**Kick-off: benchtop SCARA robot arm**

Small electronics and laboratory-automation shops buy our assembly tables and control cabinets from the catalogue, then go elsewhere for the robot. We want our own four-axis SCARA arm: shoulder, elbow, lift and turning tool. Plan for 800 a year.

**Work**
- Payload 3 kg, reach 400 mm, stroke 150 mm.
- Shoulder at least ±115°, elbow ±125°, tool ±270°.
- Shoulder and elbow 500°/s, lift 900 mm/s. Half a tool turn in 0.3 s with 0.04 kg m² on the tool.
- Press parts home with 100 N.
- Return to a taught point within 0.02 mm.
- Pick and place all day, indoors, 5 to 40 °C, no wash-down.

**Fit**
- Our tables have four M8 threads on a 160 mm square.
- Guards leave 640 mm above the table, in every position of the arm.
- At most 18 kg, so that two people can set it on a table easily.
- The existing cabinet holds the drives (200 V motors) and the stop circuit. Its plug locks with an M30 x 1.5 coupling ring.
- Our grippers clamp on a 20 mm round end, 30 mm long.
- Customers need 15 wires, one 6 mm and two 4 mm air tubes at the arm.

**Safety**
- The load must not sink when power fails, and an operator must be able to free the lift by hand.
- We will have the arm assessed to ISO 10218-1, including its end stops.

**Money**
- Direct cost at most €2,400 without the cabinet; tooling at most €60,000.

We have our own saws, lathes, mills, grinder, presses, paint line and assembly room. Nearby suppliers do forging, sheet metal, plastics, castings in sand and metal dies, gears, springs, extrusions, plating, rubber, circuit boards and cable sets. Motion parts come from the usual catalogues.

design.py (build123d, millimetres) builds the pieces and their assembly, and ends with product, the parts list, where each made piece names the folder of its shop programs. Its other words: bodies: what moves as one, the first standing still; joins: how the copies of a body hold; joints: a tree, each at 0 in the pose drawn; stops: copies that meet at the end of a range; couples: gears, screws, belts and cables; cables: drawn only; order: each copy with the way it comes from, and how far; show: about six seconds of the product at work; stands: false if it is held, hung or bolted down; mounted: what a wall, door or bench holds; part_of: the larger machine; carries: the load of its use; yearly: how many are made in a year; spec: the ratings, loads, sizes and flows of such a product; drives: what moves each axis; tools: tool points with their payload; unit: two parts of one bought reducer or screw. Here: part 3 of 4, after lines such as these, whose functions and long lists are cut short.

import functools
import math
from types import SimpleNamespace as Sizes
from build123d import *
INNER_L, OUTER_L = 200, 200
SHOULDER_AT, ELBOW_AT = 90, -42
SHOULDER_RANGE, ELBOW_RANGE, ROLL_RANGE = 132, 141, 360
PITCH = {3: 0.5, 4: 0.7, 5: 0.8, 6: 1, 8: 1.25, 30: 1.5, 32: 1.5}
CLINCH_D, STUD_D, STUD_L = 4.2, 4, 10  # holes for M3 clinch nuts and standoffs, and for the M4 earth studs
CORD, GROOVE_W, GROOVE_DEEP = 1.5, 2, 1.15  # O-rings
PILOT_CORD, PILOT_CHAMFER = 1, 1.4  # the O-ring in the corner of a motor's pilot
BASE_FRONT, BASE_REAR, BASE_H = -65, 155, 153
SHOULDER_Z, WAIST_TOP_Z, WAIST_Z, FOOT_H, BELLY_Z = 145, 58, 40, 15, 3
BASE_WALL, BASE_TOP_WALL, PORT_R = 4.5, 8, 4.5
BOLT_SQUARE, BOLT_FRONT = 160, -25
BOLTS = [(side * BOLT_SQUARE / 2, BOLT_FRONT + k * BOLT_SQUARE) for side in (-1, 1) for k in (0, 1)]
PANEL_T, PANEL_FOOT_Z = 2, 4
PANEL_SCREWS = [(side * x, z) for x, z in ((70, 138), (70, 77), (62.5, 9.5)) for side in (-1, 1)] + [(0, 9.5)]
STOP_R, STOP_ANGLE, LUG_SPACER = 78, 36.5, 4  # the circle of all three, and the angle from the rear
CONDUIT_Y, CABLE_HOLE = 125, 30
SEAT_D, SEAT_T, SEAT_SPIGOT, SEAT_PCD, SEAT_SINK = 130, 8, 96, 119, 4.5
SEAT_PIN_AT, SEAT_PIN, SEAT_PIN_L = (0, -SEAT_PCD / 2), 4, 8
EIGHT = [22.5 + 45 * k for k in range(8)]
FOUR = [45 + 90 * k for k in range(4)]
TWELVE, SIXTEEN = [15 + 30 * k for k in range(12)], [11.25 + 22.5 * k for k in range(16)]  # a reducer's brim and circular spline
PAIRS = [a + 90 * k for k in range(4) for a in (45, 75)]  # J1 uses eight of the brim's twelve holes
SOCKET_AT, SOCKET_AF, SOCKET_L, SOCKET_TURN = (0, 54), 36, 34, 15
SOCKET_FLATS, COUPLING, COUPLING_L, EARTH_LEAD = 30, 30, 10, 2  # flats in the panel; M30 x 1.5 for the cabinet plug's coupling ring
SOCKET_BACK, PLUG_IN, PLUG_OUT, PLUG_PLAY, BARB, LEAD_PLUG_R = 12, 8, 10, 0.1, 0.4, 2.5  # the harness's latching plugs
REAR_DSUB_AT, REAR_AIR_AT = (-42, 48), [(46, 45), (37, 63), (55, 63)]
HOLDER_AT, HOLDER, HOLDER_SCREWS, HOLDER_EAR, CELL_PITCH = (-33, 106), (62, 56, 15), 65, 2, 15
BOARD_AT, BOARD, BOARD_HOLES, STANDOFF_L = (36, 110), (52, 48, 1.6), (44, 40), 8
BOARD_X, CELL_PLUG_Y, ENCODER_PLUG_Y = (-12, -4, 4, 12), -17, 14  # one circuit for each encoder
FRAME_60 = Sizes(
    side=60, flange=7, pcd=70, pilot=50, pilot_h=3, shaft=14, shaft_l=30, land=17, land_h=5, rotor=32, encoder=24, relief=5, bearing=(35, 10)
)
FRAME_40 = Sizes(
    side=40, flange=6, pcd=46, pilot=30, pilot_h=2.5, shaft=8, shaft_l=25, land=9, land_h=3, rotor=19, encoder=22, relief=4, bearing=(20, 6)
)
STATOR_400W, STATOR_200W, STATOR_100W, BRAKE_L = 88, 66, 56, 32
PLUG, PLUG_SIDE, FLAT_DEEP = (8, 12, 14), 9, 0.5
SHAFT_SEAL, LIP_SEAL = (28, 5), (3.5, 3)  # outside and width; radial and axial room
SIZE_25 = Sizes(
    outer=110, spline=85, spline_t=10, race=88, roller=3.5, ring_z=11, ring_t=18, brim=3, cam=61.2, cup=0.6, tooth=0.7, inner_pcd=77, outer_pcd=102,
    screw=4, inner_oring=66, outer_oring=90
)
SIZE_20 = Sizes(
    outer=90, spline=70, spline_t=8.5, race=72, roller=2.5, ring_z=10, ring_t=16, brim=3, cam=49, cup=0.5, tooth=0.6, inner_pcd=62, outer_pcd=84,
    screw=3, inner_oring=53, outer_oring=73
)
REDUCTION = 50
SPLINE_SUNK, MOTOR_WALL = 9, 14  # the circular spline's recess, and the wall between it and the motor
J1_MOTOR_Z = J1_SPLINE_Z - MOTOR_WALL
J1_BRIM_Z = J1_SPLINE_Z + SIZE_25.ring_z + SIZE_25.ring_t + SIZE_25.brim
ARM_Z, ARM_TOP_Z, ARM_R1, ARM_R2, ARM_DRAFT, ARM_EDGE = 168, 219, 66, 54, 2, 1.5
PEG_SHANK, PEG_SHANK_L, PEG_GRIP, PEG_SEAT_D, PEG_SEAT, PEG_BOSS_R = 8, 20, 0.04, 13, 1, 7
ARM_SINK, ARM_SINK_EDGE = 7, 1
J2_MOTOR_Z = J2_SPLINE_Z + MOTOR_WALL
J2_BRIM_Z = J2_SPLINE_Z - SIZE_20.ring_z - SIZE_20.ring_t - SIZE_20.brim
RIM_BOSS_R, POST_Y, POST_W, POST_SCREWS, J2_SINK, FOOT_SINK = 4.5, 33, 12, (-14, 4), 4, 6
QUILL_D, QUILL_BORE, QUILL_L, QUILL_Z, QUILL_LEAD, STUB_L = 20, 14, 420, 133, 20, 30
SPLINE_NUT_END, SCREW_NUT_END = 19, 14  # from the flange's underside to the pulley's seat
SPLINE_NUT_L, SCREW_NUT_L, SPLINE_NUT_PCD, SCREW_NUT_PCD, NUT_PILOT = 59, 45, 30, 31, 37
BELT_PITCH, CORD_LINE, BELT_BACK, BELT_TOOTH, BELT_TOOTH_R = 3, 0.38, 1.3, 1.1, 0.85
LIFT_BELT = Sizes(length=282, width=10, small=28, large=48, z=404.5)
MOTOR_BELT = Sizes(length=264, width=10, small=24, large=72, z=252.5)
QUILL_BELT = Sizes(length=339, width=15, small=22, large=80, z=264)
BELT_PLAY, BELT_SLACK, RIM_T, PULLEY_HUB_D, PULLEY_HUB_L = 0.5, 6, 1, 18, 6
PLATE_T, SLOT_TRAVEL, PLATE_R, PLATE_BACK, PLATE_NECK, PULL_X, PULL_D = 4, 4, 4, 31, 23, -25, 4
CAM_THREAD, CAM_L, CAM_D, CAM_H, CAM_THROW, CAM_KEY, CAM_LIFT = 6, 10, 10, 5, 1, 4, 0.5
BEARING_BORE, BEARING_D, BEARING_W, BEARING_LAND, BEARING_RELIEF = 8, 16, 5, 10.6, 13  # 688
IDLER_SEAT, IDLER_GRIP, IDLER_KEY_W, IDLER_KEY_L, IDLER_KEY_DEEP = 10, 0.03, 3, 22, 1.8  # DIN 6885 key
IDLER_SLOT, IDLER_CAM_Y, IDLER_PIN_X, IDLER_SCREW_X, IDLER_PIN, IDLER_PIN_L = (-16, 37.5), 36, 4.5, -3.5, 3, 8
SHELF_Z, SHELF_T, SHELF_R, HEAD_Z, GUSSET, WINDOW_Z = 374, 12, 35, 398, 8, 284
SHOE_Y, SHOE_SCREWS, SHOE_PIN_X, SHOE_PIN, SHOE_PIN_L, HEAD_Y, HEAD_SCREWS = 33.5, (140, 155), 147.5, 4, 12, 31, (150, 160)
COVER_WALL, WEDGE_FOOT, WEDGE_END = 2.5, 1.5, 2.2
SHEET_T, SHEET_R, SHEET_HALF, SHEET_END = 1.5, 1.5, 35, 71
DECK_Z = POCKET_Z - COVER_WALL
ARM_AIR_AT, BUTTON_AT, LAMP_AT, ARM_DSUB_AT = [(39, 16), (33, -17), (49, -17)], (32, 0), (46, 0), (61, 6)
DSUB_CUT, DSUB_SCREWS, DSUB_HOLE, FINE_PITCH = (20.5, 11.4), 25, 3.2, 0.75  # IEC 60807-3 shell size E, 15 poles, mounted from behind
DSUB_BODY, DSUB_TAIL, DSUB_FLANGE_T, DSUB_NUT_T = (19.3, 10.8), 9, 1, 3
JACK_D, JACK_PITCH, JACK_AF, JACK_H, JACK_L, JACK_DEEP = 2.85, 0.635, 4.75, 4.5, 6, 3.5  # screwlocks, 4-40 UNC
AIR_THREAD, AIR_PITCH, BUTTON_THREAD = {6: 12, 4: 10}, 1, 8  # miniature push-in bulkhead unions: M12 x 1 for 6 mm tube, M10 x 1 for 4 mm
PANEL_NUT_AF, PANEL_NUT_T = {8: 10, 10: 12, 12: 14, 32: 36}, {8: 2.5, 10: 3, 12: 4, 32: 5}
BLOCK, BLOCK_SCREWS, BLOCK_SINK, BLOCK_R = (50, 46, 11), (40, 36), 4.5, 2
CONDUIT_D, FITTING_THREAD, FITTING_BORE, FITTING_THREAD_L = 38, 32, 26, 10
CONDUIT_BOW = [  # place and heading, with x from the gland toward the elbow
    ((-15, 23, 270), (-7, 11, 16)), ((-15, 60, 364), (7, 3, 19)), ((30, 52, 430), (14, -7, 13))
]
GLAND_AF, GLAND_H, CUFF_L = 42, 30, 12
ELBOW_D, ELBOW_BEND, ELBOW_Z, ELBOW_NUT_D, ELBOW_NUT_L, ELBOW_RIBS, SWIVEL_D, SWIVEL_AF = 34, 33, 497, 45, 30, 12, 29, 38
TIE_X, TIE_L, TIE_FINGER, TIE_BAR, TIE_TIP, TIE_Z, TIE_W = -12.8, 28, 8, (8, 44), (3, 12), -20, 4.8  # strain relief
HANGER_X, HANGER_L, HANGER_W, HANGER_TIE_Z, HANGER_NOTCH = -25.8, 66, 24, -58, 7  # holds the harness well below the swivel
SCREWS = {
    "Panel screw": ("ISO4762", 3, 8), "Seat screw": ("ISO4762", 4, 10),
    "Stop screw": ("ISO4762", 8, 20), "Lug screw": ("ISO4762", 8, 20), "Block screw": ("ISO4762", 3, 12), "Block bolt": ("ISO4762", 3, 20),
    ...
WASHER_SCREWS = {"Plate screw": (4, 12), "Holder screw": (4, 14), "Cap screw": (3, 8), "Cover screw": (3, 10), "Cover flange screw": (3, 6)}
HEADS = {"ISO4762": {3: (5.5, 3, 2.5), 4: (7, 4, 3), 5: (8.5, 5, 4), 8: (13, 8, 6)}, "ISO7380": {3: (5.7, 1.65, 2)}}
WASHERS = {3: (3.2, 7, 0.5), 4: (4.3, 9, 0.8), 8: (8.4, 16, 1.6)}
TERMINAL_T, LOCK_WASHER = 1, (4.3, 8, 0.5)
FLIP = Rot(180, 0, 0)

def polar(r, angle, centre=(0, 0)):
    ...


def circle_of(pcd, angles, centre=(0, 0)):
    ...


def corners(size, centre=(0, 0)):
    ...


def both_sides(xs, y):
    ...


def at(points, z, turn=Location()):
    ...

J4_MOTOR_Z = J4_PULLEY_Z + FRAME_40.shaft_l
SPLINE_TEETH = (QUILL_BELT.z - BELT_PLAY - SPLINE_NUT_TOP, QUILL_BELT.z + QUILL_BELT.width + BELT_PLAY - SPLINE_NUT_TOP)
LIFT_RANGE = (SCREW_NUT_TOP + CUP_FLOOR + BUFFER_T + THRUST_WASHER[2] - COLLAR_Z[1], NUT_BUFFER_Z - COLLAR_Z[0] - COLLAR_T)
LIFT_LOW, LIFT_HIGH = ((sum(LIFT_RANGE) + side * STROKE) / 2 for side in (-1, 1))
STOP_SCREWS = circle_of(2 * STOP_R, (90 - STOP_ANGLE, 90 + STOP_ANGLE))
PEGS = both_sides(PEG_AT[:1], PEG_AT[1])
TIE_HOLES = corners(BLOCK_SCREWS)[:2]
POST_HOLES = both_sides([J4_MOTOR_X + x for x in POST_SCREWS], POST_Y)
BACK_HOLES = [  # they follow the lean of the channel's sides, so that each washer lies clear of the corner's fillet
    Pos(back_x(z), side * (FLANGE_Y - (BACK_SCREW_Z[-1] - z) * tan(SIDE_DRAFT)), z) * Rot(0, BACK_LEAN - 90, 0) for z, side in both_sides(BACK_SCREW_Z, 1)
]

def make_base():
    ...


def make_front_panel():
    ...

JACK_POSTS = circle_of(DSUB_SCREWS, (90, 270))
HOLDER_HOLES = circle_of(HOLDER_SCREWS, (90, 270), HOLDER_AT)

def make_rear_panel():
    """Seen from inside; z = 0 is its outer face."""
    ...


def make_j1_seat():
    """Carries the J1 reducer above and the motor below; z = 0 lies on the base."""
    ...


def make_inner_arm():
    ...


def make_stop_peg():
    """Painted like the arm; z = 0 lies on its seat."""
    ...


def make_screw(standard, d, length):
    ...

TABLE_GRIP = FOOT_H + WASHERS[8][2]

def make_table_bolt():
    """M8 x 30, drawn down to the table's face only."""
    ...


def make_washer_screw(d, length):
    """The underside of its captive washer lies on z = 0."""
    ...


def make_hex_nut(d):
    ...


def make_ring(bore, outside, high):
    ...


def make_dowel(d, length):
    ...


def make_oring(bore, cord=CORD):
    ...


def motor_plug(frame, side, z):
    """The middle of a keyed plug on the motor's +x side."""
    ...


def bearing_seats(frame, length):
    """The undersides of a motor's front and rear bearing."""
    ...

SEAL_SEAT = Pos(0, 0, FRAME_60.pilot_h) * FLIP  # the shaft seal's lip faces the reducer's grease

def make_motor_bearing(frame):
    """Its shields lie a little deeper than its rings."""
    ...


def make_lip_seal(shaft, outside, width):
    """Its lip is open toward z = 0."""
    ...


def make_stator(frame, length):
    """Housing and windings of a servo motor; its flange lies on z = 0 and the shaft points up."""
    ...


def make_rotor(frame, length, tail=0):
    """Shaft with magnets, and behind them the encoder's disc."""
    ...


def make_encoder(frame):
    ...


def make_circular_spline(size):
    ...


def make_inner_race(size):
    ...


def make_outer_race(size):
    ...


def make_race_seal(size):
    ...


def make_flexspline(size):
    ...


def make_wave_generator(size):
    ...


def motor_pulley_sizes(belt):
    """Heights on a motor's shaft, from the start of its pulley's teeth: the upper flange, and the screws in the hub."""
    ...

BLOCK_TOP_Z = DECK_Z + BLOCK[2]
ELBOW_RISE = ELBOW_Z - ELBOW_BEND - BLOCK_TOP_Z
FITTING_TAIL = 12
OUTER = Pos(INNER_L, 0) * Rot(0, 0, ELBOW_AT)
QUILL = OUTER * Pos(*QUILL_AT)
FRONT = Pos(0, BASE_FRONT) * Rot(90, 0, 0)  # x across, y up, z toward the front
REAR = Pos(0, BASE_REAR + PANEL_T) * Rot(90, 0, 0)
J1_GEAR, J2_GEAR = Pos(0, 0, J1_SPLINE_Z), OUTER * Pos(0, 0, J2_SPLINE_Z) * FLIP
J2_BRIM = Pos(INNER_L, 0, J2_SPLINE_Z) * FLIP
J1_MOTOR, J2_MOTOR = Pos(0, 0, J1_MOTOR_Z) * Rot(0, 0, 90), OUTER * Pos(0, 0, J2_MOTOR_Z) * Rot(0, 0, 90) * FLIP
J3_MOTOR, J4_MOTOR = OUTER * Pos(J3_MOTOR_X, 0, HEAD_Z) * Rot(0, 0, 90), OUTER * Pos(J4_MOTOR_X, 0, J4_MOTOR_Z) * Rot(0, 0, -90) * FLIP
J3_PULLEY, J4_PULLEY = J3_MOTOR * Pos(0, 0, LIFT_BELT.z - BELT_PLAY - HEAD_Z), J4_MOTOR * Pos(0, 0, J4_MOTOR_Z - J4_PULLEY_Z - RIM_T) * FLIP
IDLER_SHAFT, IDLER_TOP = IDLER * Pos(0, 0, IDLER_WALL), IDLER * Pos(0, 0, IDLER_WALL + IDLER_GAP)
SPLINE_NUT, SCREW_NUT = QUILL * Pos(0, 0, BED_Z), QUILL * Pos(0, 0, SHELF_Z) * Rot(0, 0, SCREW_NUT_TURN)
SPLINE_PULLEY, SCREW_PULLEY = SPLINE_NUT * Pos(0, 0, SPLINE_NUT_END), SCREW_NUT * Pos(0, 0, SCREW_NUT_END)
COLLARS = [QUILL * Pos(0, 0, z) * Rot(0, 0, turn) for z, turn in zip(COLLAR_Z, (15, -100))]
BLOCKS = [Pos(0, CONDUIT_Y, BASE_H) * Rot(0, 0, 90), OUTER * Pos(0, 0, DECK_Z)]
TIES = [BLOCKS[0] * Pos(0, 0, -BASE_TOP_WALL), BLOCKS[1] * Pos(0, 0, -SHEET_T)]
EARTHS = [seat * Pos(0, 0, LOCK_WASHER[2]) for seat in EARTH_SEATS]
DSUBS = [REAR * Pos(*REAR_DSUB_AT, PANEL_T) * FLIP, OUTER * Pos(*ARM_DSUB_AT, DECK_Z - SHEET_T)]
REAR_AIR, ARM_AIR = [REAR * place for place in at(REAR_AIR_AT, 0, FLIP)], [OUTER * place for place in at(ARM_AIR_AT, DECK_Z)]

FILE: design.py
BUTTON, LAMP = (OUTER * Pos(*place, DECK_Z) for place in (BUTTON_AT, LAMP_AT))
SOCKET, CELLS, CARD = REAR * Pos(*SOCKET_AT) * FLIP, REAR * Pos(*HOLDER_AT, PANEL_T), REAR * Pos(*BOARD_AT, STANDOFF_L)


def conduit_heading(shoulder):
    x, y = polar(INNER_L, shoulder)
    return math.degrees(math.atan2(x, CONDUIT_Y - y)) - SHOULDER_AT


HEADING = round(conduit_heading(0))
SWIVEL, GLAND = Pos(INNER_L, 0, BLOCK_TOP_Z) * Rot(0, 0, HEADING), Pos(0, CONDUIT_Y) * Rot(0, 0, HEADING)
J1_RANGE = [side * SHOULDER_RANGE - SHOULDER_AT for side in (-1, 1)]
ARCH_RANGE = [round(conduit_heading(end)) - HEADING for end in J1_RANGE]  # the conduit lets the gland turn only as its arch swings
SWIVEL_RANGE = [arch - shoulder - side * ELBOW_RANGE + ELBOW_AT for arch, shoulder, side in zip(ARCH_RANGE, J1_RANGE, (-1, 1))][::-1]


def spot(place, x=0, y=0, z=0):
    return [round(v, 3) for v in (place * Pos(x, y, z)).position]


def way(place, x=0, y=0, z=1):
    return [round(v, 4) for v in (place * Pos(x, y, z)).position - place.position]


def on(body, place, point, heading):
    return [body, spot(place, *point), way(place, *heading)]


# ---- Cables


TIED = TIE_L + 2  # the harness runs straight so far under the base's block
LOOP_Y, LOOP_Z, LOOP_R, DECK_LOOP_R, PAIR_D = 78, 65, 25, 20, 2.2
HUNG, SPREAD, LEAD_END = HANGER_X - TIE_X, 1.4, -FITTING_TAIL - PLUG_OUT


def in_conduit(a, b):
    """From the gland's cuff to the elbow's, a and b off the conduit's middle."""
    bow = [GLAND * Plane(place, Vector(0, 1, 0).cross(Vector(heading)), heading).location for place, heading in CONDUIT_BOW]
    return [
        *[on("conduit gland", GLAND, (a, b, BASE_H + BLOCK[2] + GLAND_H - down), (0, 0, 1)) for down in (CUFF_L, 0)],
        *[on("conduit gland", place, (a, b, 0), (0, 0, 1)) for place in bow],
        *[on("conduit elbow", SWIVEL, (x - ELBOW_BEND - ELBOW_NUT_L, b, ELBOW_RISE + ELBOW_BEND - a), (1, 0, 0)) for x in (0, CUFF_L)],
    ]


def hanging(a, b):
    """Under the user panel the leads spread and hang slack, down to their tie on the hanger."""
    levels = ((0, 1, 0), (HUNG / 2, SPREAD, HANGER_TIE_Z / 2), (HUNG, 1, HANGER_TIE_Z + TIE_W / 2), (HUNG, 1, HANGER_TIE_Z - TIE_W / 2))
    return [on("outer arm", TIES[1] * Pos(x, 0, z) * Rot(0, 0, HEADING - ELBOW_AT), (-a * wide, b * wide, 0), (0, 0, -1)) for x, wide, z in levels]


def through_conduit(a, b):
    """From the tie in the base to the tie in the outer arm. The leads lie loose for these 670 mm, which share up to 200 degrees of twist."""
    return [
        on("base", GLAND, (a, b, BASE_H - BASE_TOP_WALL - TIED), (0, 0, 1)), *in_conduit(a, b),
        on("conduit elbow", SWIVEL, (-ELBOW_BEND, b, ELBOW_RISE + ELBOW_BEND - a), (1, 0, 0)),
        on("conduit elbow", SWIVEL, (-a, b, ELBOW_RISE), (0, 0, -1)), *hanging(a, b),
    ]


def in_base(*points):
    return [on("base", Location(), *point) for point in points]


def in_arm(*points):
    return [on("outer arm", OUTER, *point) for point in points]


def from_socket(x, z):
    """Out of the power plug (x > 0) or the signal plug behind the main connector."""
    return [on("base", REAR, (SOCKET_AT[0] + x, SOCKET_AT[1] + z, SOCKET_BACK + PLUG_OUT + more), (0, 0, 1)) for more in (0, 3)]


def service_loop(x):
    """Slack that lets the rear panel come 150 mm off, for cells and board."""
    return in_base(((x, LOOP_Y, LOOP_Z - LOOP_R), (0, -1, 0)), ((x, LOOP_Y - LOOP_R, LOOP_Z), (0, 0, 1)), ((x, LOOP_Y, LOOP_Z + LOOP_R), (0, 1, 0)))


def trunk(pole, x, k):
    """From that place on a plug of the main connector, round the service loop at x and through lane k of the conduit."""
    return [*from_socket(*pole), *service_loop(x), *through_conduit(*lane(k))]


def to_j1(side, z, rise):
    """From the main connector, in a loop beside the J1 motor, to its plug on that side."""
    plug = J1_MOTOR_Z + z
    loop = in_base(
        ((side * 30, 95, 22 if rise > 0 else 70), (side, -2, 0)), ((side * 57, 0, plug - rise), (0, -1, 0)),
        ((side * 57, -22, plug - rise / 2), (0, 0, rise)), ((side * 57, 0, plug), (0, 1, 0))
    )
    return [*from_socket(side * 5.5, -8.5), *loop, *into_plug("base", J1_MOTOR, FRAME_60, -side, z, (0, side, 0), 10)]


def into_plug(body, motor, frame, side, z, heading, lead=16):
    """The last straight into a motor's plug; heading is in the motor's own axes."""
    middle = Vector(motor_plug(frame, side, z))
    face = middle - Vector(*(h * size / 2 for h, size in zip(heading, PLUG)))
    return [on(body, motor, tuple(face - Vector(heading) * back), heading) for back in (lead, 0)]


def up_to_deck(place, a, b, tail=FITTING_TAIL, drop=1):
    """A loop under the user panel, from the bundle to a fitting."""
    start, end = Vector(hanging(a, b)[-1][1]), Vector(spot(place, 0, 0, -tail))
    across, low = Vector(end.X - start.X, end.Y - start.Y, 0), min(start.Z, end.Z) - drop
    r, ahead = min(DECK_LOOP_R, across.length / 2 - 0.5), across.normalized()
    bottom = [((p.X, p.Y, low - r), tuple(ahead)) for p in (start + ahead * r, end - ahead * r)]
    points = [((start.X, start.Y, low), (0, 0, -1)), *bottom, ((end.X, end.Y, low), (0, 0, 1)), (tuple(end), (0, 0, 1))]
    return [on("outer arm", Location(), *point) for point in points]


def from_rear(place, a, b, tail=FITTING_TAIL):
    """From a fitting in the rear panel, round the service loop and through the conduit."""
    return [on("base", REAR, (*place, tail), (0, 0, 1)), *service_loop(0.85 * place[0]), *through_conduit(a, b)]


def cable(d, finish, *runs):
    return {"d": d, "finish": finish, "through": [point for run in runs for point in run]}


def lane(k):
    """Nine places round the conduit's wall and three in its middle."""
    return polar(9.3, 40 * k) if k < 9 else polar(3.2, 120 * k)


def pair_lane(k):
    """The twisted pairs of brake, button and lamp share one of the middle places."""
    return polar(0.6 * PAIR_D, 120 * k, lane(9))


def pair(k):
    return [*from_socket(-10.2, -0.6 - 2.6 * k), *service_loop(-15.5 - 3 * k), *through_conduit(*pair_lane(k))]


def board_plug(x, y):
    return on("base", CARD, (x, y, BOARD[2] + 6), (0, 0, 1))


def earth(body, k, heading=1, above=0):
    return on(body, EARTHS[k], (10, 0, 4 + above), (0, 0, heading))


def turned_round(point):
    return [point[0], point[1], [-v for v in point[2]]]


POWER, SIGNAL, ENCODER_Z = "orange rubber", "dark green rubber", STATOR_100W + FRAME_40.encoder / 2
CABLES = [
    cable(CONDUIT_D, "black plastic", in_conduit(0, 0)),
    cable(4.5, POWER, to_j1(1, PLUG[2] - STATOR_400W, 44)),
    cable(4.5, SIGNAL, to_j1(-1, -STATOR_400W - FRAME_60.encoder / 2, -44)),
    cable(4.5, POWER, trunk((4, 8), 9, 2), into_plug("outer arm", J2_MOTOR, FRAME_60, -1, PLUG[2] - STATOR_200W, (0, 0, 1), 34)),
    cable(4.5, SIGNAL, trunk((-5.5, 6), -1, 3), into_plug("outer arm", J2_MOTOR, FRAME_60, 1, -STATOR_200W - FRAME_60.encoder / 2, (0, 0, 1), 8)),
    cable(4.5, POWER, trunk((4, 2), 4, 4), into_plug("outer arm", J3_MOTOR, FRAME_40, -1, PLUG[2] - STATOR_100W, (0, -1, 0), 70)),
    cable(
        4.5, SIGNAL, trunk((-5.5, 1), -6, 10), in_arm(((14, 20, 357), (2, 1, -1)), ((40, 28, 330), (0, 0, -1))),
        into_plug("outer arm", J3_MOTOR, FRAME_40, 1, -ENCODER_Z - BRAKE_L, (0, -1, 0), 45)
    ),
    cable(
        4.5, POWER, trunk((9, 3), 14, 6), in_arm(((14, -20, 355), (3, -1, -1)), ((37, -25, 333), (1, 0, -4))),
        into_plug("outer arm", J4_MOTOR, FRAME_40, -1, PLUG[2] - STATOR_100W, (0, -1, 0), 1)
    ),
    cable(
        4.5, SIGNAL, trunk((-5.5, -3.7), -11, 5), in_arm(((12, -14, 366), (3, -1, 0)), ((35, -24, 368), (1, 0, 0))),
        into_plug("outer arm", J4_MOTOR, FRAME_40, 1, -ENCODER_Z, (0, 0, 1), 1)
    ),
    cable(
        PAIR_D, "grey rubber", pair(0), in_arm(((20, 24, 352), (3, 1, -2))),
        into_plug("outer arm", J3_MOTOR, FRAME_40, 0, -STATOR_100W - BRAKE_L / 2, (0, -1, 0), 35)
    ),
    *[cable(PAIR_D, "grey rubber", pair(k), up_to_deck(place, *pair_lane(k), -LEAD_END)) for k, place in ((1, BUTTON), (2, LAMP))],
    cable(2.5, "green rubber", from_socket(4, -3.5), in_base(((-4, 110, 39), (-1, 0, -2)), ((-14, 126, 24), (0, 1, 0))), [earth("base", 2, -1)]),
    cable(
        2.5, "green rubber", [earth("base", 2)], in_base(((-22, 90, 18), (0, -1, 0)), ((0, 62, 18), (1, 0, 0)), ((20, 105, 26), (0, 1, 0))),
        [earth("base", 0, -1)]
    ),

    cable(
        2.5, "green rubber", [earth("base", 0), earth("base", 0, 1, 60)], through_conduit(*lane(7)), [earth("outer arm", 1, -1, z) for z in (90, 0)]
    ),
    cable(2.5, "green rubber", [earth("outer arm", 1, 1, z) for z in (0, 110)], [earth("outer arm", 3, -1)]),
    cable(5, "grey rubber", from_rear(REAR_DSUB_AT, *lane(11), PANEL_T + DSUB_TAIL), up_to_deck(DSUBS[1], *lane(11), DSUB_TAIL)),
    *[
        cable(d, "blue plastic", from_rear(rear, *lane(k)), up_to_deck(arm, *lane(k), drop=1 + 3 * n))
        for n, (d, k, rear, arm) in enumerate(zip((6, 4, 4), (1, 0, 8), REAR_AIR_AT, ARM_AIR))
    ],
    *[
        cable(
            1.5, "red rubber",
            [
                on("base", CELLS, (HOLDER[0] / 2, -18 - 2 * k, 8), (1, 0, 0)), on("base", CARD, (x - 10, CELL_PLUG_Y - 2 - 2 * k, 15), (1, 0, 0)),
                turned_round(board_plug(x, CELL_PLUG_Y))
            ]
        )
        for k, x in enumerate(BOARD_X)
    ],
    *[
        cable(
            1.5, "red rubber",
            [board_plug(x, ENCODER_PLUG_Y), on("base", CARD, (x, 0, 24), (0, -1, 0)), on("base", REAR, (4, 72, 38 + k), (-2, -1, 0))],
            [turned_round(p) for p in from_socket(-8.5 - k % 2 * 1.6, 2.5 + 1.5 * k)[::-1]]
        )
        for k, x in enumerate(BOARD_X)
    ],
]

# ---- Pieces


def made(material, finish):
    return {"material": material, "finish": finish}


def bought(name, finish, grams, material="steel C45", **more):
    return {"bought": name, "finish": finish, "grams": grams, "material": material, **more}


def threads(d, places, z0, z1, male=False, pitch=None):
    return [{"male": male, "d": d, "pitch": pitch or PITCH[d], "from": [x, y, z0], "to": [x, y, z1]} for x, y in places]


def servo(joint, watts, frame, grams, extra=""):
    name = f"{joint} AC servo motor {watts} W 200 V, 3000 rpm rated and 6000 at most, {frame.side} mm frame, 17-bit absolute encoder{extra}"
    end = {"threads": threads(5, [(0, 0)], frame.shaft_l, frame.shaft_l - 10)} if frame is FRAME_60 else {}
    return {
        f"{joint} stator": bought(name, "black paint", grams[0]),
        f"{joint} motor bearing": bought(name, "steel", 38 if frame is FRAME_60 else 8, "bearing steel 100Cr6"),
        **({f"{joint} shaft seal": bought(name, "black rubber", 4, "rubber NBR")} if frame is FRAME_60 else {}),
        f"{joint} rotor": bought(name, "steel", grams[1], **end),
        f"{joint} encoder": bought(name, "dark red plastic", grams[2], "PA6-GF30"),
        **({f"{joint} brake": bought(name, "steel", grams[3])} if extra else {}),
    }


def reducer(joint, number, size, ring_finish, grams):
    name, top = f"strain wave reducer size {number}, hat type, ratio {REDUCTION}, with sealed crossed roller bearing", size.ring_z + size.ring_t
    return {
        f"{joint} circular spline": bought(name, "blackened steel", grams[0]),
        f"{joint} bearing inner ring": bought(
            name, ring_finish, grams[1], threads=threads(size.screw, circle_of(size.inner_pcd, SIXTEEN), size.spline_t, size.spline_t + 9)
        ),
        f"{joint} bearing outer ring": bought(
            name, ring_finish, grams[2], threads=threads(size.screw, circle_of(size.outer_pcd, TWELVE), top, top - 12)
        ),
        f"{joint} lip seal": bought(name, "black rubber", 5, "rubber NBR"),
        f"{joint} flexspline": bought(name, "steel", grams[3]),
        f"{joint} wave generator": bought(name, "steel", grams[4]),
        f"{joint} spline O-ring": {"bought": f"ORING {size.inner_oring}x{CORD}", "material": "rubber NBR"},
        f"{joint} brim O-ring": {"bought": f"ORING {size.outer_oring}x{CORD}", "material": "rubber NBR"},
    }


def motor_pulley(belt, grams):
    z = motor_pulley_sizes(belt)[1]
    holes = [
        {"male": False, "d": 3, "pitch": PITCH[3], "from": [*polar(PULLEY_HUB_D / 2, a), z], "to": [*polar(FRAME_40.shaft / 2, a), z]}
        for a in (0, 90)
    ]
    return bought(f"flanged timing pulley {BELT_PITCH}GT, {belt.small} teeth, bore 8", "aluminium", grams, "aluminium 6061-T6", threads=holes)


def timing_belt(belt, grams):
    return bought(f"timing belt {belt.length}-{BELT_PITCH}GT-{belt.width}", "black rubber", grams, "rubber CR")


def washer_screw(d, length):
    shank = threads(d, [(0, 0)], 0, WASHERS[d][2] - length, True)
    return bought(f"socket head screw M{d}x{length} with captive washer", "zinc steel", {3: 1, 4: 2.5}[d], threads=shank)


def fine_thread(d, pitch=FINE_PITCH):
    return threads(d, [(0, 0)], 0, -FITTING_TAIL, True, pitch)


def air_union(tube, finish, grams):
    name = f"miniature push-in bulkhead union for {tube} mm tube, M{AIR_THREAD[tube]} x {AIR_PITCH}, 0.6 MPa"
    return bought(name, finish, grams, "brass C360", threads=fine_thread(AIR_THREAD[tube], AIR_PITCH))


GREY, WHITE = "#bfc0b6 paint", "#f4f4f6 plastic"
BALL_SCREW = "ball screw spline 20 x 20, compact series with 48 mm nuts, hollow, 420 long, with rotary screw nut and rotary spline nut"
SWIVEL_NAME = "swivel elbow conduit fitting M32 x 1.5, turning all round"
GLAND_NAME = "straight swivel conduit fitting M32 x 1.5"
MADE = {
    "Base": made("aluminium 6063-T6", GREY),
    "Front panel": made("aluminium 5052-H32", "aluminium"),
    "Rear panel": made("aluminium 5052-H32", "aluminium"),
    "Battery board": made("FR4", "green plastic"),
    "J1 seat": made("aluminium 6061-T6", "black anodised"),
    "Generator washer": made("free-cutting steel 11SMnPb30", "blackened steel"),
    "Conduit block": made("aluminium 6061-T6", "aluminium"),
    "Inner arm": made("aluminium A356", GREY),
    "Outer arm": made("aluminium A356", GREY),
    "Nut bracket": made("aluminium 6063-T6", "aluminium"),
    "J3 motor plate": made("mild steel S235", "zinc steel"),
    "J4 motor plate": made("mild steel S235", "zinc steel"),
    "Idler holder": made("aluminium 6061-T6", "aluminium"),
    "Idler cap": made("aluminium 6061-T6", "aluminium"),
    "Idler shaft": made("steel C45", "blackened steel"),
    "Idler pulley": made("aluminium 6061-T6", "aluminium"),
    "Spline pulley": made("aluminium 6061-T6", "aluminium"),
    "Screw pulley": made("aluminium 6061-T6", "aluminium"),
    "Pulley flange": made("aluminium 5052-H32", "aluminium"),
    "Buffer": made("rubber NBR", "black rubber"),
    "Stop collar": made("stainless steel 303", "stainless steel"),
    "Nut cap": made("ABS", "#dcdde0 plastic"),
    "Cover": made("ABS", WHITE),
    "Harness bracket": made("stainless steel 304", "stainless steel"),
    "Tie bracket": made("stainless steel 304", "stainless steel"),
    "Harness hanger": made("stainless steel 304", "stainless steel"),
    "Nut buffer": made("rubber NBR", "black rubber"),
    "Stop peg": made("steel C45", GREY),
}
FOR_STAINLESS = {"material": "stainless steel 420", "finish": "stainless steel"}  # hardened clinch parts for stainless sheet
PIECES = {
    **{name: {"folder": name.lower().replace(" ", "_"), **words} for name, words in MADE.items()},
    **{name: {"bought": f"{standard} M{d}x{length}", "finish": "zinc steel"} for name, (standard, d, length) in SCREWS.items()},
    **{name: washer_screw(*size) for name, size in WASHER_SCREWS.items()},
    "Hex nut": {"bought": "ISO4032 M3"},
    "Earth nut": {"bought": "ISO4032 M4"},
    "Earth stud": {"bought": f"STUD M{STUD_D}x{STUD_L}", **FOR_STAINLESS},
    "Clinch nut": {"bought": "CLINCH M3", **FOR_STAINLESS},
    "Pilot O-ring": {"bought": f"ORING {FRAME_60.pilot}x{PILOT_CORD}", "material": "rubber NBR"},
    "Cable tie": bought(f"cable tie {TIE_W} wide", "black plastic", 1, "PA6", flexible=True),
    "Table bolt": bought("socket head screw M8", "zinc steel", 16, hosted=True, threads=threads(8, [(0, 0)], 0, -TABLE_GRIP, True)),
    **servo("J1", 400, FRAME_60, (680, 260, 80)),
    **servo("J2", 200, FRAME_60, (460, 180, 80)),
    **servo("J3", 100, FRAME_40, (265, 90, 40, 190), ", spring-applied brake 24 V"),
    **servo("J4", 100, FRAME_40, (265, 80, 40)),
    **reducer("J1", 25, SIZE_25, "blackened steel", (180, 370, 420, 130, 210)),
    **reducer("J2", 20, SIZE_20, "steel", (110, 220, 250, 90, 140)),
    "Quill": bought(BALL_SCREW, "chrome", 470, "bearing steel 100Cr6"),
    "Screw nut": bought(BALL_SCREW, "steel", 190, threads=threads(4, circle_of(SCREW_NUT_PCD, FOUR), SCREW_NUT_END, SCREW_NUT_END - 8)),
    "Spline nut": bought(BALL_SCREW, "steel", 230, threads=threads(4, circle_of(SPLINE_NUT_PCD, FOUR), SPLINE_NUT_END, SPLINE_NUT_END - 8)),
    "Nut bearing": bought(BALL_SCREW, "steel", 150),
    "J3 pulley": motor_pulley(LIFT_BELT, 20),
    "J4 pulley": motor_pulley(MOTOR_BELT, 15),
    "Idler pinion": bought(f"timing pulley {BELT_PITCH}GT, {QUILL_BELT.small} teeth, bore 10 H7 with keyway", "aluminium", 10, "aluminium 6061-T6"),
    "Thrust washer": bought("thrust washer 22 x 38 x 1.5, steel faced with PTFE", "steel", 8, "mild steel S235"),
    "Lift belt": timing_belt(LIFT_BELT, 7),
    "Motor belt": timing_belt(MOTOR_BELT, 6),
    "Quill belt": timing_belt(QUILL_BELT, 12),
    "Idler bearing inner": {"bought": "BEARING 688"},
    "Idler bearing outer": {"bought": "BEARING 688"},
    "Idler top bearing inner": {"bought": "BEARING 698"},
    "Idler top bearing outer": {"bought": "BEARING 698"},
    "Generator key": bought("parallel key DIN 6885 A 5x5x18", "steel", 3),
    "Idler key": bought(f"parallel key DIN 6885 A 3x3x{IDLER_KEY_L}", "steel", 1.5),
    "Set screw": {"bought": "ISO4026 M3x4"},
    "Cam screw": bought(
        f"socket cam screw M{CAM_THREAD}x{CAM_L}, head {CAM_THROW} mm eccentric, with locking patch", "blackened steel", 5,
        threads=threads(CAM_THREAD, [(0, 0)], 0, -CAM_L, True)
    ),
    "Stop washer": {"bought": "ISO7089 M8"},
    "Stop nut": {"bought": "ISO4032 M8"},
    "Table washer": {"bought": "ISO7089 M8"},
    "Lug spacer": bought("spacer sleeve 8.4 x 13 x 4", "zinc steel", 2),
    "Bracket dowel": {"bought": f"ISO2338 {SHOE_PIN}x{SHOE_PIN_L}"},
    "Seat dowel": {"bought": f"ISO2338 {SEAT_PIN}x{SEAT_PIN_L}"},
    "Idler dowel": {"bought": f"ISO2338 {IDLER_PIN}x{IDLER_PIN_L}"},
    "Standoff": {"bought": f"STANDOFF M3x{STANDOFF_L}"},
    "Gland socket": bought(GLAND_NAME, "black plastic", 10, "PA6", threads=threads(32, [(0, 0)], 0, -FITTING_THREAD_L, True)),
    "Conduit gland": bought(GLAND_NAME, "black plastic", 24, "PA6"),
    "Swivel socket": bought(SWIVEL_NAME, "black plastic", 8, "PA6", threads=threads(32, [(0, 0)], 0, -FITTING_THREAD_L, True)),
    "Conduit elbow": bought(SWIVEL_NAME, "black plastic", 50, "PA6"),
    "Main connector": bought(
        "hybrid feed-through connector M32 with anti-rotation flats and M30 x 1.5 screw lock: power insert 12 + leading PE, 400 V 10 A, "
        "and signal insert 24 poles, 50 V, with an earthed wall between them",
        "nickel", 110, "zinc",
        threads=[*threads(32, [(0, 0)], 0, -SOCKET_BACK, True), *threads(COUPLING, [(0, 0)], SOCKET_L, SOCKET_L - COUPLING_L)]
    ),
    "Power plug": bought("keyed latching plug, 12 + PE, 400 V 10 A", "black plastic", 7, "PA6"),
    "Signal plug": bought("keyed latching plug, 24 poles, 50 V 2 A", "grey plastic", 5, "PA6"),
    "Lead plug": bought("keyed latching plug, 2 poles, 30 V 1 A", "black plastic", 0.5, "PA6"),
    **{name: bought(f"panel nut M{d} x {pitch}", "nickel", grams, "brass C360", threads=threads(d, [(0, 0)], 0, PANEL_NUT_T[d], pitch=pitch))
       for name, d, pitch, grams in (
           ("Connector nut", 32, PITCH[32], 12), ("Large panel nut", AIR_THREAD[6], AIR_PITCH, 2), ("Union nut", AIR_THREAD[4], AIR_PITCH, 1),
           ("Panel nut", BUTTON_THREAD, FINE_PITCH, 1)
       )},
    "User connector": bought(
        "D-sub socket DE-15 with 4-40 nuts, 30 V 1 A", "nickel", 7, "zinc",
        threads=threads(JACK_D, JACK_POSTS, 0, -DSUB_FLANGE_T - DSUB_NUT_T, pitch=JACK_PITCH)
    ),
    "Jack post": bought(
        "D-sub female screwlock 4-40 UNC", "nickel", 0.8, "brass C360",
        threads=[*threads(JACK_D, [(0, 0)], 0, -JACK_L, True, JACK_PITCH), *threads(JACK_D, [(0, 0)], JACK_H, JACK_H - JACK_DEEP, pitch=JACK_PITCH)]
    ),
    "Air fitting 6": air_union(6, "brass", 18),
    "Air fitting 4": air_union(4, "nickel", 12),
    "Brake button": bought("push button 8 mm with keyed socket, 24 V 1 A", "nickel", 4, "brass C360", threads=fine_thread(BUTTON_THREAD)),
    "Lamp": bought("panel indicator 8 mm with keyed socket, LED, 24 V 0.3 W", "#d98a2b paint", 3, "brass C360", threads=fine_thread(BUTTON_THREAD)),
    "Cell holder": bought("holder for four AA cells, each with its own twin lead and keyed plug", "black plastic", 18, "PP"),
    "Cell": bought("lithium thionyl chloride primary cell ER14505, 3.6 V 2.4 Ah", "purple plastic", 18),
    "Earth terminal": bought("ring terminal M4", "tin", 1, "copper"),
    "Earth washer": bought("serrated lock washer DIN 6798 A 4.3", "zinc steel", 0.2, "spring steel"),
}

# ---- Order of assembly

ABOVE, BELOW, AHEAD, BEHIND = [0, 0, 1], [0, 0, -1], [0, -1, 0], [0, 1, 0]


def copies(name, first=1, last=None):
    return [f"{name}-{k}" for k in range(first, (last or first) + 1)]


def each(*names):
    return [f"{name}-1" for name in names]


def put(names, side=None, travel=60):
    return {"put": names, "from": side, "travel": travel} if side else {"put": names}


def looped(belt):
    return {"put": each(belt), "in_place": "threaded"}


def group(name, *steps):
    return {"group": name, "steps": list(steps)}


def gear(joint):
    return each(
        *[f"{joint} {part}" for part in ("circular spline", "bearing inner ring", "bearing outer ring", "lip seal", "flexspline", "wave generator")]
    )


def motor(joint):
    parts = [name for part in ("stator", "rotor", "encoder", "brake", "shaft seal") if (name := f"{joint} {part}") in PIECES]
    return [*each(*parts), *copies(f"{joint} motor bearing", 1, 2)]


def joint_drive(joint, k, out, back):
    """Reducer and motor onto their wall; out is the side of the output. Grease, which is not drawn, goes in with them."""
    return [
        put(each(f"{joint} spline O-ring"), out), put(gear(joint), out), put(copies(f"{joint} spline screw", 1, len(SIXTEEN)), back, 80),
        put(copies("Pilot O-ring", k), back, 80),
        group(f"{joint} motor", put(motor(joint)), put(copies("Generator key", k), way(J1_MOTOR if k == 1 else J2_MOTOR, 1, 0, 0), 20)),
        put([f"@{joint} motor"], back, 90), put(copies("Motor screw", 4 * k - 3, 4 * k), back, 130),
        put(copies("Generator washer", k), out), put(copies("Generator screw", k), out),
    ]


def tied(k):
    return {"put": copies("Cable tie", k), "in_place": "tied"}


def earthed(k, side, fastener, travel=60):
    """Lug k between its lock washers, under that screw or nut."""
    return [put(names, side, travel) for names in (copies("Earth washer", k), copies("Earth terminal", k), copies("Earth washer", k + 4), [fastener])]


def set_screws(pulley, k):
    return [put(copies("Set screw", k + n), way(pulley, *polar(1, 90 * n), 0), 20) for n in (0, 1)]


BACKWARD = way(OUTER * BACK_HOLES[0])
ORDER = [
    put(each("Base")), put(copies("Table washer", 1, 4), ABOVE, 12), put(copies("Table bolt", 1, 4), ABOVE, 26),
    *earthed(1, ABOVE, "Earth screw-1", 30), put(each("Seat dowel"), ABOVE),
    group("J1 drive", put(each("J1 seat")), *joint_drive("J1", 1, ABOVE, BELOW)), put(["@J1 drive"], ABOVE, 140),
    put(copies("Seat screw", 1, 8), ABOVE),
    put(copies("Stop washer", 1, 2), ABOVE), put(copies("Stop screw", 1, 2), ABOVE),
    put(copies("Stop washer", 3, 4), BELOW, 20), put(copies("Stop nut", 1, 2), BELOW, 20),
    put(copies("Conduit block", 1), ABOVE), put([*copies("Block screw", 1, 2), *copies("Block bolt", 1, 2)], ABOVE),
    put(copies("Tie bracket", 1), BELOW, 20), put(copies("Hex nut", 1, 2), BELOW, 20), put(each("Gland socket", "Conduit gland"), ABOVE), tied(1),
    group(
        "inner arm", put(each("Inner arm")), put(each("J1 brim O-ring"), BELOW), put(each("J2 brim O-ring"), ABOVE), put(each("Lug spacer"), BELOW),
        put(each("Lug screw"), BELOW), put(copies("Stop peg", 1, 2), ABOVE)
    ),
    put(["@inner arm"], ABOVE), put(copies("J1 brim screw", 1, 8), ABOVE),
    group(
        "outer arm", put(each("Outer arm")), *joint_drive("J2", 2, BELOW, ABOVE), *earthed(2, ABOVE, "Earth screw-2", 100),
        put(["Nut bearing-1", "Spline nut-1", "Quill-1"], ABOVE, 170), put(copies("Nut screw", 1, 6), ABOVE, 70), put(each("Nut buffer"), BELOW, 80),
        group(
            "spline pulley", put(each("Spline pulley")), put(copies("Pulley flange", 1), BELOW), put(copies("Flange screw", 1, 3), BELOW),
            put(copies("Pulley flange", 2), ABOVE), put(copies("Flange screw", 4, 6), ABOVE)
        ),
        put(["@spline pulley"], ABOVE, 300), put(copies("Spline pulley screw", 1, 4), ABOVE),
        group(
            "idler", put(each("Idler shaft")), put(each("Idler key"), way(OUTER, 1, 0, 0), 20), put(each("Idler pulley"), ABOVE, 40),
            put(each("Idler pinion"), ABOVE, 30),
            put(["Idler bearing inner-1", "Idler bearing outer-1"], BELOW, 20),
            put(each("Idler top bearing inner", "Idler top bearing outer"), ABOVE, 20),
        ),
        put(each("Idler holder"), ABOVE, 70), put(copies("Cam screw", 1, 2), ABOVE, 70), put(copies("Idler dowel", 1, 2), ABOVE),
        put(["@idler"], ABOVE, 70), looped("Motor belt"), looped("Quill belt"), put(each("Idler cap"), ABOVE),
        put(copies("Idler screw", 1, 2), ABOVE), put(copies("Holder screw", 1, 2), ABOVE, 70),
        group(
            "J4 drive", put(each("J4 motor plate")), put(motor("J4"), ABOVE), put(copies("Small motor screw", 1, 4), ABOVE, 100),
            put(each("J4 pulley"), BELOW), *set_screws(J4_PULLEY, 1)
        ),
        # The J4 drive comes down close to the idler, so that its pulley's flange passes the slack belt, and is then drawn back.
        {"put": ["@J4 drive"], "path": [way(OUTER, BELT_SLACK, 0, 0), [0, 0, 60]]}, put(copies("Cam screw", 3, 4), ABOVE, 100),
        put(copies("Plate screw", 1, 4), ABOVE, 100),
        put(copies("Bracket dowel", 1, 2), ABOVE, 70), put(each("Nut bracket"), ABOVE, 200), put(copies("Bracket screw", 1, 4), BELOW),
        put(["Nut bearing-2", "Screw nut-1"], ABOVE, 220), put(copies("Nut screw", 7, 12), ABOVE), put(each("Screw pulley"), ABOVE, 180),
        put(copies("Screw pulley screw", 1, 4), ABOVE), put(each("Buffer"), ABOVE, 160), put(each("Thrust washer"), ABOVE, 160),
        group(
            "J3 drive", put(each("J3 motor plate")), put(motor("J3"), BELOW), put(copies("Small motor screw", 5, 8), BELOW, 130),
            put(each("J3 pulley"), ABOVE), *set_screws(J3_PULLEY, 3)
        ),
        put(["@J3 drive"], ABOVE, 130), looped("Lift belt"), put(copies("Plate screw", 5, 8), ABOVE),
        put(each("Nut cap"), BELOW, 110), put(copies("Cap screw", 1, 2), BELOW),
        *[
            step
            for k, side in ((1, BELOW), (2, ABOVE)) for step in (
                put(copies("Stop collar", k), side), put(copies("Collar screw", k), way(COLLARS[k - 1], 0, -1, 0), 30)
            )
        ],
    ),
    put(["@outer arm"], ABOVE), put(copies("J2 brim screw", 1, len(TWELVE)), BELOW),
    group(
        "user panel", put(each("Harness bracket")), put(copies("Clinch nut", 1, 6), [-v for v in BACKWARD], 10),
        put(copies("Clinch nut", 7, 10), BELOW, 10),
        put(copies("Earth stud", 2), ABOVE), *earthed(4, BELOW, "Earth nut-2"),
        put(copies("Conduit block", 2), ABOVE), put(copies("Block screw", 3, 6), ABOVE), put(each("Harness hanger"), BELOW),
        put(copies("Hex nut", 3, 6), BELOW),
        put(["Air fitting 6-2", "Air fitting 4-3", "Air fitting 4-4", "Brake button-1", "Lamp-1"], ABOVE),
        put(["Large panel nut-2", *copies("Union nut", 3, 4), *copies("Panel nut", 1, 2), "User connector-2"], BELOW),
        put(copies("Jack post", 3, 4), ABOVE), put(copies("Lead plug", 1, 2), BELOW), tied(2),
    ),
    put(["@user panel"], ABOVE, 180), put(copies("Cover screw", 7), ABOVE),
    put(each("Cover"), ABOVE, 280), put(copies("Cover screw", 1, 6), ABOVE), put(copies("Cover flange screw", 1, 6), BACKWARD, 30),
    put(copies("Cover flange screw", 7, 10), ABOVE),
    put(each("Swivel socket", "Conduit elbow"), ABOVE),
    group(
        "rear panel", put(each("Rear panel")), put([*copies("Standoff", 1, 4), *copies("Earth stud", 1)], BEHIND),
        *earthed(3, AHEAD, "Earth nut-1"), put(["Main connector-1", "Air fitting 6-1", "Air fitting 4-1", "Air fitting 4-2"], BEHIND),
        put(["Connector nut-1", "Large panel nut-1", *copies("Union nut", 1, 2), "User connector-1"], AHEAD), put(copies("Jack post", 1, 2), BEHIND),
        put(each("Cell holder", "Battery board"), AHEAD), put(copies("Cell holder screw", 1, 2), BEHIND), put(copies("Fitting screw", 1, 4), AHEAD),
        put(copies("Hex nut", 7, 8), AHEAD), put(copies("Cell", 1, 4), AHEAD), put(each("Power plug", "Signal plug"), AHEAD),
    ),
    put(["@rear panel"], BEHIND), put(copies("Panel screw", 8, 14), BEHIND), put(each("Front panel"), AHEAD), put(copies("Panel screw", 1, 7), AHEAD),
]

# ---- Links and joints


def in_steps(steps):
    return [name for step in steps for name in (in_steps(step["steps"]) if "group" in step else step["put"]) if name[0] != "@"]


def in_group(name):
    return in_steps(next(step["steps"] for step in ORDER if step.get("group") == name))


def rotor(joint, k):
    return [*each(f"{joint} rotor", f"{joint} wave generator"), f"Generator key-{k}", f"Generator washer-{k}", f"Generator screw-{k}"]


MOVING = {
    "J1 rotor": rotor("J1", 1),
    "inner arm": [
        *in_group("inner arm"), *each(*[f"{joint} {part}" for joint in ("J1", "J2") for part in ("bearing outer ring", "lip seal", "flexspline")]),
        *copies("J1 brim screw", 1, 8), *copies("J2 brim screw", 1, len(TWELVE))
    ],
    "J2 rotor": rotor("J2", 2),
    "J3 rotor": [*each("J3 rotor", "J3 pulley"), *copies("Set screw", 3, 4)],
    "J4 rotor": [*each("J4 rotor", "J4 pulley"), *copies("Set screw", 1, 2)],
    "idler": each("Idler shaft", "Idler key", "Idler pulley", "Idler pinion", "Idler bearing inner", "Idler top bearing inner"),
    "screw nut": [*each("Screw nut", "Screw pulley", "Buffer", "Thrust washer"), *copies("Screw pulley screw", 1, 4)],
    "spline nut": [
        *each("Spline nut", "Spline pulley", "Nut buffer"), *copies("Pulley flange", 1, 2), *copies("Flange screw", 1, 6),
        *copies("Spline pulley screw", 1, 4)
    ],
    "quill": [*each("Quill"), *copies("Stop collar", 1, 2), *copies("Collar screw", 1, 2)],
    "conduit elbow": each("Conduit elbow"),
    "conduit gland": each("Conduit gland"),
}
ON_OUTER_ARM = [
    *in_group("outer arm"), *in_group("user panel"), *each("Cover", "Swivel socket"), *copies("Cover screw", 1, 7),
    *copies("Cover flange screw", 1, 10)
]
BODIES = {"base": each("Base"), **MOVING, "outer arm": [name for name in ON_OUTER_ARM if not any(name in body for body in MOVING.values())]}


def hinge(name, parent, child, place, **more):
    return {"name": name, "type": "hinge", "on": parent, "moves": child, "at": spot(place), "axis": [0, 0, 1], **more}


def move(seconds, shoulder, elbow, lift, roll):
    arch = round(conduit_heading(shoulder) - HEADING)
    fittings = {"gland swivel": arch, "conduit swivel": arch - shoulder - elbow}
    return {"move": {"J1": shoulder, "J2": elbow, "J3": lift, "J4": roll, **fittings}, "seconds": seconds}


PICK, PLACE = (-25, -25), (-160, 105)

# Supply, all from the controller's cabinet through the main connector:
#   200 V three-phase from four servo drives: J1 2.5 A (8.5 A peak), J2 1.6 A (5.8 A), J3 and J4 0.9 A (2.7 A, for 0.955 N m) each,
#   by the power plug and the orange cables, with their earth cores.
#   5 V 0.6 A from the drives to the four encoders, with their serial data, by the signal plug and the dark green cables.
#   24 V by three grey twisted pairs, each from two poles of the signal plug to a two-pole plug of its own, with no splice: the cabinet's brake output
#   to the J3 brake (0.3 A), its lamp output to the lamp (0.013 A), and the brake button to its release input (0.01 A), on which it lifts the brake.
#   With the four encoders' 16 poles these take 22 of the signal insert's 24; the other two carry the screens.
#   3.6 V 0.05 mA to each encoder from a cell of its own, through a fuse, a diode and a resistor on the battery board;
#   the red twin leads join the encoders' battery cores in the signal plug.
#   The cabinet's two-channel stop circuit takes the torque off all drives, shorts the motors' windings, which stops them, and drops the brake.
#   The green wires earth rear panel, base, outer arm and harness bracket, and run unbroken through each lug's crimp; the front panel's screws bear on bare metal.
#   The user's 15 wires and three air tubes run from the rear panel to the user panel.
#   Every lead in the conduit is robot cable for 360 degrees of twist a metre; the harness unplugs at both ends.
product = {
    "name": "Four-axis SCARA robot, 3 kg, 400 mm",
    "yearly": 800,
    "pieces": PIECES,
    "bodies": BODIES,
    "joins": [
        *[[f"Stop collar-{k}", "Quill-1", "clamp"] for k in (1, 2)],
        *[[name, "Inner arm-1", "press"] for name in copies("Stop peg", 1, 2)],
        ["Idler pulley-1", "Idler shaft-1", "press"],
        ["Idler pinion-1", "Idler shaft-1", "glue"],
        ["Buffer-1", "Screw pulley-1", "press"],
        ["Thrust washer-1", "Buffer-1", "glue"],
        ["Nut buffer-1", "Spline nut-1", "glue"],
        *[[name, "Idler shaft-1", "press"] for name in each("Idler bearing inner", "Idler top bearing inner")],
        *[[name, "Rear panel-1", "press"] for name in [*copies("Standoff", 1, 4), *copies("Earth stud", 1)]],
        *[[name, "Harness bracket-1", "press"] for name in [*copies("Clinch nut", 1, 10), *copies("Earth stud", 2)]],
        ["Cable tie-1", "Tie bracket-1", "tie"],
        ["Cable tie-2", "Harness hanger-1", "tie"],
        *[[name, "Main connector-1", "snap"] for name in each("Power plug", "Signal plug")],
        ["Lead plug-1", "Brake button-1", "snap"],
        ["Lead plug-2", "Lamp-1", "snap"],
        *[[name, "Cell holder-1", "snap"] for name in copies("Cell", 1, 4)],
    ],
    "joints": [
        hinge("J1", "base", "inner arm", J1_GEAR * Pos(0, 0, SIZE_25.ring_z + SIZE_25.ring_t / 2), range=J1_RANGE),
        hinge(
            "J2", "inner arm", "outer arm", J2_GEAR * Pos(0, 0, SIZE_20.ring_z + SIZE_20.ring_t / 2),
            range=[-ELBOW_RANGE - ELBOW_AT, ELBOW_RANGE - ELBOW_AT]
        ),
        hinge("J4", "outer arm", "spline nut", SPLINE_NUT, range=[-ROLL_RANGE, ROLL_RANGE]),
        {"name": "J3", "type": "slide", "on": "spline nut", "moves": "quill", "at": spot(SPLINE_NUT), "axis": [0, 0, 1], "range": list(LIFT_RANGE)},
        hinge("J1 motor", "base", "J1 rotor", J1_MOTOR),
        hinge("J2 motor", "outer arm", "J2 rotor", J2_MOTOR),
        hinge("screw nut", "outer arm", "screw nut", SCREW_NUT),
        hinge("J3 motor", "outer arm", "J3 rotor", J3_MOTOR),
        hinge("idler", "outer arm", "idler", IDLER_SHAFT),
        hinge("J4 motor", "outer arm", "J4 rotor", J4_MOTOR),
        hinge("conduit swivel", "outer arm", "conduit elbow", SWIVEL, range=SWIVEL_RANGE, holds_by="load"),
        hinge("gland swivel", "base", "conduit gland", GLAND * Pos(0, 0, BASE_H + BLOCK[2]), range=ARCH_RANGE, holds_by="load"),
    ],
    "stops": [
        {"joint": "J3", "at": LIFT_RANGE[0], "between": ["Stop collar-2", "Thrust washer-1"]},
        {"joint": "J3", "at": LIFT_RANGE[1], "between": ["Stop collar-1", "Nut buffer-1"]},
    ],
    "couples": [
        {"follows": "J1 motor", "drive": "J1", "ratio": -REDUCTION, "between": each("J1 wave generator", "J1 flexspline"), "unit": True},
        {"follows": "J2 motor", "drive": "J2", "ratio": REDUCTION, "between": each("J2 wave generator", "J2 flexspline"), "unit": True},
        # The J3 motor also turns the screw nut one to one with J4, or the quill would screw up and down; here it follows the lift only
        {"follows": "screw nut", "drive": "J3", "ratio": -360 / QUILL_LEAD, "between": each("Screw nut", "Quill"), "unit": True},
        {"follows": "J3 motor", "drive": "screw nut", "between": each("J3 pulley", "Screw pulley"), "belt": "Lift belt-1"},
        {"follows": "idler", "drive": "J4", "between": each("Idler pinion", "Spline pulley"), "belt": "Quill belt-1"},
        {"follows": "J4 motor", "drive": "idler", "between": each("J4 pulley", "Idler pulley"), "belt": "Motor belt-1"},
    ],
    "drives": [
        {"joint": "J1", "by": each("J1 stator", "J1 rotor"), "rated": 39, "peak": 98, "speed": 600},
        {"joint": "J2", "by": each("J2 stator", "J2 rotor"), "rated": 24, "peak": 56, "speed": 600},
        {"joint": "J3", "by": each("J3 stator", "J3 rotor"), "rated": 140, "peak": 420, "speed": 1100, "brake": True, "with": "J4"},
        {"joint": "J4", "by": each("J4 stator", "J4 rotor"), "rated": 3.2, "peak": 9.6, "speed": 2600},
    ],
    "tools": [{"on": "Quill-1", "at": spot(QUILL, z=QUILL_Z), "payload_kg": 3}],
    "carries": [{"on": ["Quill-1"], "newtons": 30}],
    "cables": CABLES,
    "order": ORDER,
    "show": [
        move(0.8, *PICK, LIFT_HIGH, 0), move(0.6, *PICK, LIFT_LOW, 0), move(0.6, *PICK, LIFT_HIGH, 0),
        move(1.6, *PLACE, LIFT_HIGH, 360), move(0.6, *PLACE, LIFT_LOW, 360), move(0.6, *PLACE, LIFT_HIGH, 360), move(1.4, 0, 0, 0, 0),
    ],
    "stands": False,
    "mounted": ["Base-1"],
    "part_of": "assembly cell",
    "spec": {
        "grams": 14000, "volts": 200, "mates": [["Base-1", f"holes {BOLT_SQUARE}"], ["Main connector-1", f"M{COUPLING}x{PITCH[COUPLING]}"]],
        "loads": [{"on": "Quill-1", "newtons": 100, "way": [0, 0, 1], "at": spot(QUILL, z=QUILL_Z)}]
    },
}


def screws(name, frame, places):
    screw = make_screw(*SCREWS[name]) if name in SCREWS else make_washer_screw(*WASHER_SCREWS[name])
    return [frame * place * screw for place in places]


def many(piece, places):
    return [place * piece for place in places]


if __name__ == "__main__":
    HERE = Location()
    gears, motors = (J1_GEAR, J2_GEAR), (J1_MOTOR, J2_MOTOR)
    plate_screws = [*at(POST_HOLES, J4_MOTOR_Z), *at(both_sides(HEAD_SCREWS, HEAD_Y), HEAD_Z + PLATE_T)]
    rims = [SPLINE_PULLEY * Pos(0, 0, SPLINE_TEETH[0]) * FLIP, SPLINE_PULLEY * Pos(0, 0, SPLINE_TEETH[1])]
    low_bearing = IDLER_SHAFT * Pos(0, 0, -BEARING_W)
    under_rear, under_deck = Pos(0, 0, -PANEL_T) * FLIP, Pos(0, 0, -SHEET_T) * FLIP
    under_flange, block_screws = Pos(0, 0, -COVER_WALL) * under_deck, at(corners(BLOCK_SCREWS), BLOCK[2] - BLOCK_SINK)
    hex_nuts = [
        *[tie * place * under_deck for tie in TIES for place in at(TIE_HOLES, 0)],
        *[BLOCKS[1] * place * under_deck for place in at(corners(BLOCK_SCREWS)[2:], 0)],
        *[REAR * place for place in at(HOLDER_HOLES, PANEL_T + HOLDER_EAR)],
    ]
    jack_posts = [socket * place for socket, panel in zip(DSUBS, (PANEL_T, SHEET_T)) for place in at(JACK_POSTS, panel)]
    behind_socket, earth_tops = SOCKET * Pos(0, 0, -SOCKET_BACK) * FLIP, [place * Pos(0, 0, TERMINAL_T + LOCK_WASHER[2]) for place in EARTHS]
    set_screws_at = [
        pulley * Rot(0, 0, a) * Pos(FRAME_40.shaft / 2 - flat + 4, 0, motor_pulley_sizes(belt)[1]) * Rot(0, 90, 0)
        for pulley, belt in ((J4_PULLEY, MOTOR_BELT), (J3_PULLEY, LIFT_BELT)) for a, flat in ((0, FLAT_DEEP), (90, 0))
    ]
    assembly = Compound(children=[
        HERE * make_base(),  # Base-1
        *many(make_ring(*WASHERS[8]), at(BOLTS, FOOT_H)),  # Table washer
        *many(make_table_bolt(), at(BOLTS, TABLE_GRIP)),  # Table bolt
        FRONT * make_front_panel(),  # Front panel-1
        REAR * make_rear_panel(),  # Rear panel-1
        *screws("Panel screw", FRONT, at(PANEL_SCREWS, PANEL_T)),  # Panel screw

        *screws("Panel screw", REAR, at(PANEL_SCREWS, 0, FLIP)),  # Panel screw
        Pos(0, 0, BASE_H) * make_j1_seat(),  # J1 seat-1
        Pos(*SEAT_PIN_AT, BASE_H - SEAT_PIN_L / 2) * make_dowel(SEAT_PIN, SEAT_PIN_L),  # Seat dowel-1
        *screws("Seat screw", HERE, at(circle_of(SEAT_PCD, EIGHT), BASE_H + SEAT_T - SEAT_SINK)),  # Seat screw
        *many(make_ring(*WASHERS[8]), at(STOP_SCREWS, BASE_H) + at(STOP_SCREWS, BASE_H - BASE_TOP_WALL, FLIP)),  # Stop washer
        *screws("Stop screw", HERE, at(STOP_SCREWS, BASE_H + WASHERS[8][2])),  # Stop screw
        *many(make_hex_nut(8), at(STOP_SCREWS, BASE_H - BASE_TOP_WALL - WASHERS[8][2], FLIP)),  # Stop nut
        J1_MOTOR * make_stator(FRAME_60, STATOR_400W),  # J1 stator-1
        J1_MOTOR * make_rotor(FRAME_60, STATOR_400W),  # J1 rotor-1
        *many(make_motor_bearing(FRAME_60), [J1_MOTOR * seat for seat in bearing_seats(FRAME_60, STATOR_400W)]),  # J1 motor bearing
        J1_MOTOR * SEAL_SEAT * make_lip_seal(FRAME_60.land, *SHAFT_SEAL),  # J1 shaft seal-1
        J1_MOTOR * Pos(0, 0, -STATOR_400W) * make_encoder(FRAME_60),  # J1 encoder-1
        J1_GEAR * make_circular_spline(SIZE_25),  # J1 circular spline-1
        J1_GEAR * make_inner_race(SIZE_25),  # J1 bearing inner ring-1
        J1_GEAR * make_outer_race(SIZE_25),  # J1 bearing outer ring-1
        J1_GEAR * Pos(0, 0, SIZE_25.ring_z + LIP_SEAL[1]) * FLIP * make_race_seal(SIZE_25),  # J1 lip seal-1
        J1_GEAR * make_flexspline(SIZE_25),  # J1 flexspline-1
        J1_MOTOR * Pos(0, 0, MOTOR_WALL) * make_wave_generator(SIZE_25),  # J1 wave generator-1
        J1_GEAR * Pos(0, 0, -GROOVE_DEEP / 2) * make_oring(SIZE_25.inner_oring),  # J1 spline O-ring-1
        Pos(0, 0, J1_BRIM_Z + GROOVE_DEEP / 2) * make_oring(SIZE_25.outer_oring),  # J1 brim O-ring-1
        *screws("J1 spline screw", J1_GEAR, at(circle_of(SIZE_25.inner_pcd, SIXTEEN), SEAT_SINK - MOTOR_WALL, FLIP)),  # J1 spline screw
        *screws("J1 brim screw", HERE, at(circle_of(SIZE_25.outer_pcd, PAIRS), ARM_TOP_Z - ARM_SINK)),  # J1 brim screw
        HERE * make_inner_arm(),  # Inner arm-1
        Pos(STOP_R, 0, ARM_Z - LUG_SPACER) * make_ring(WASHERS[8][0], HEADS["ISO4762"][8][0], LUG_SPACER),  # Lug spacer-1
        Pos(STOP_R, 0, ARM_Z - LUG_SPACER) * FLIP * make_screw(*SCREWS["Lug screw"]),  # Lug screw-1
        *many(make_stop_peg(), at(PEGS, ARM_TOP_Z - PEG_SEAT)),  # Stop peg
        J2_MOTOR * make_stator(FRAME_60, STATOR_200W),  # J2 stator-1
        J2_MOTOR * make_rotor(FRAME_60, STATOR_200W),  # J2 rotor-1
        *many(make_motor_bearing(FRAME_60), [J2_MOTOR * seat for seat in bearing_seats(FRAME_60, STATOR_200W)]),  # J2 motor bearing
        J2_MOTOR * SEAL_SEAT * make_lip_seal(FRAME_60.land, *SHAFT_SEAL),  # J2 shaft seal-1
        J2_MOTOR * Pos(0, 0, -STATOR_200W) * make_encoder(FRAME_60),  # J2 encoder-1
        J2_GEAR * make_circular_spline(SIZE_20),  # J2 circular spline-1
        J2_GEAR * make_inner_race(SIZE_20),  # J2 bearing inner ring-1
        J2_BRIM * make_outer_race(SIZE_20),  # J2 bearing outer ring-1
        J2_BRIM * Pos(0, 0, SIZE_20.ring_z + LIP_SEAL[1]) * FLIP * make_race_seal(SIZE_20),  # J2 lip seal-1
        J2_BRIM * make_flexspline(SIZE_20),  # J2 flexspline-1
        J2_MOTOR * Pos(0, 0, MOTOR_WALL) * make_wave_generator(SIZE_20),  # J2 wave generator-1
        J2_GEAR * Pos(0, 0, -GROOVE_DEEP / 2) * make_oring(SIZE_20.inner_oring),  # J2 spline O-ring-1
        Pos(INNER_L, 0, J2_BRIM_Z - GROOVE_DEEP / 2) * make_oring(SIZE_20.outer_oring),  # J2 brim O-ring-1
        *screws("J2 spline screw", OUTER, at(circle_of(SIZE_20.inner_pcd, SIXTEEN), J2_MOTOR_Z - J2_SINK)),  # J2 spline screw
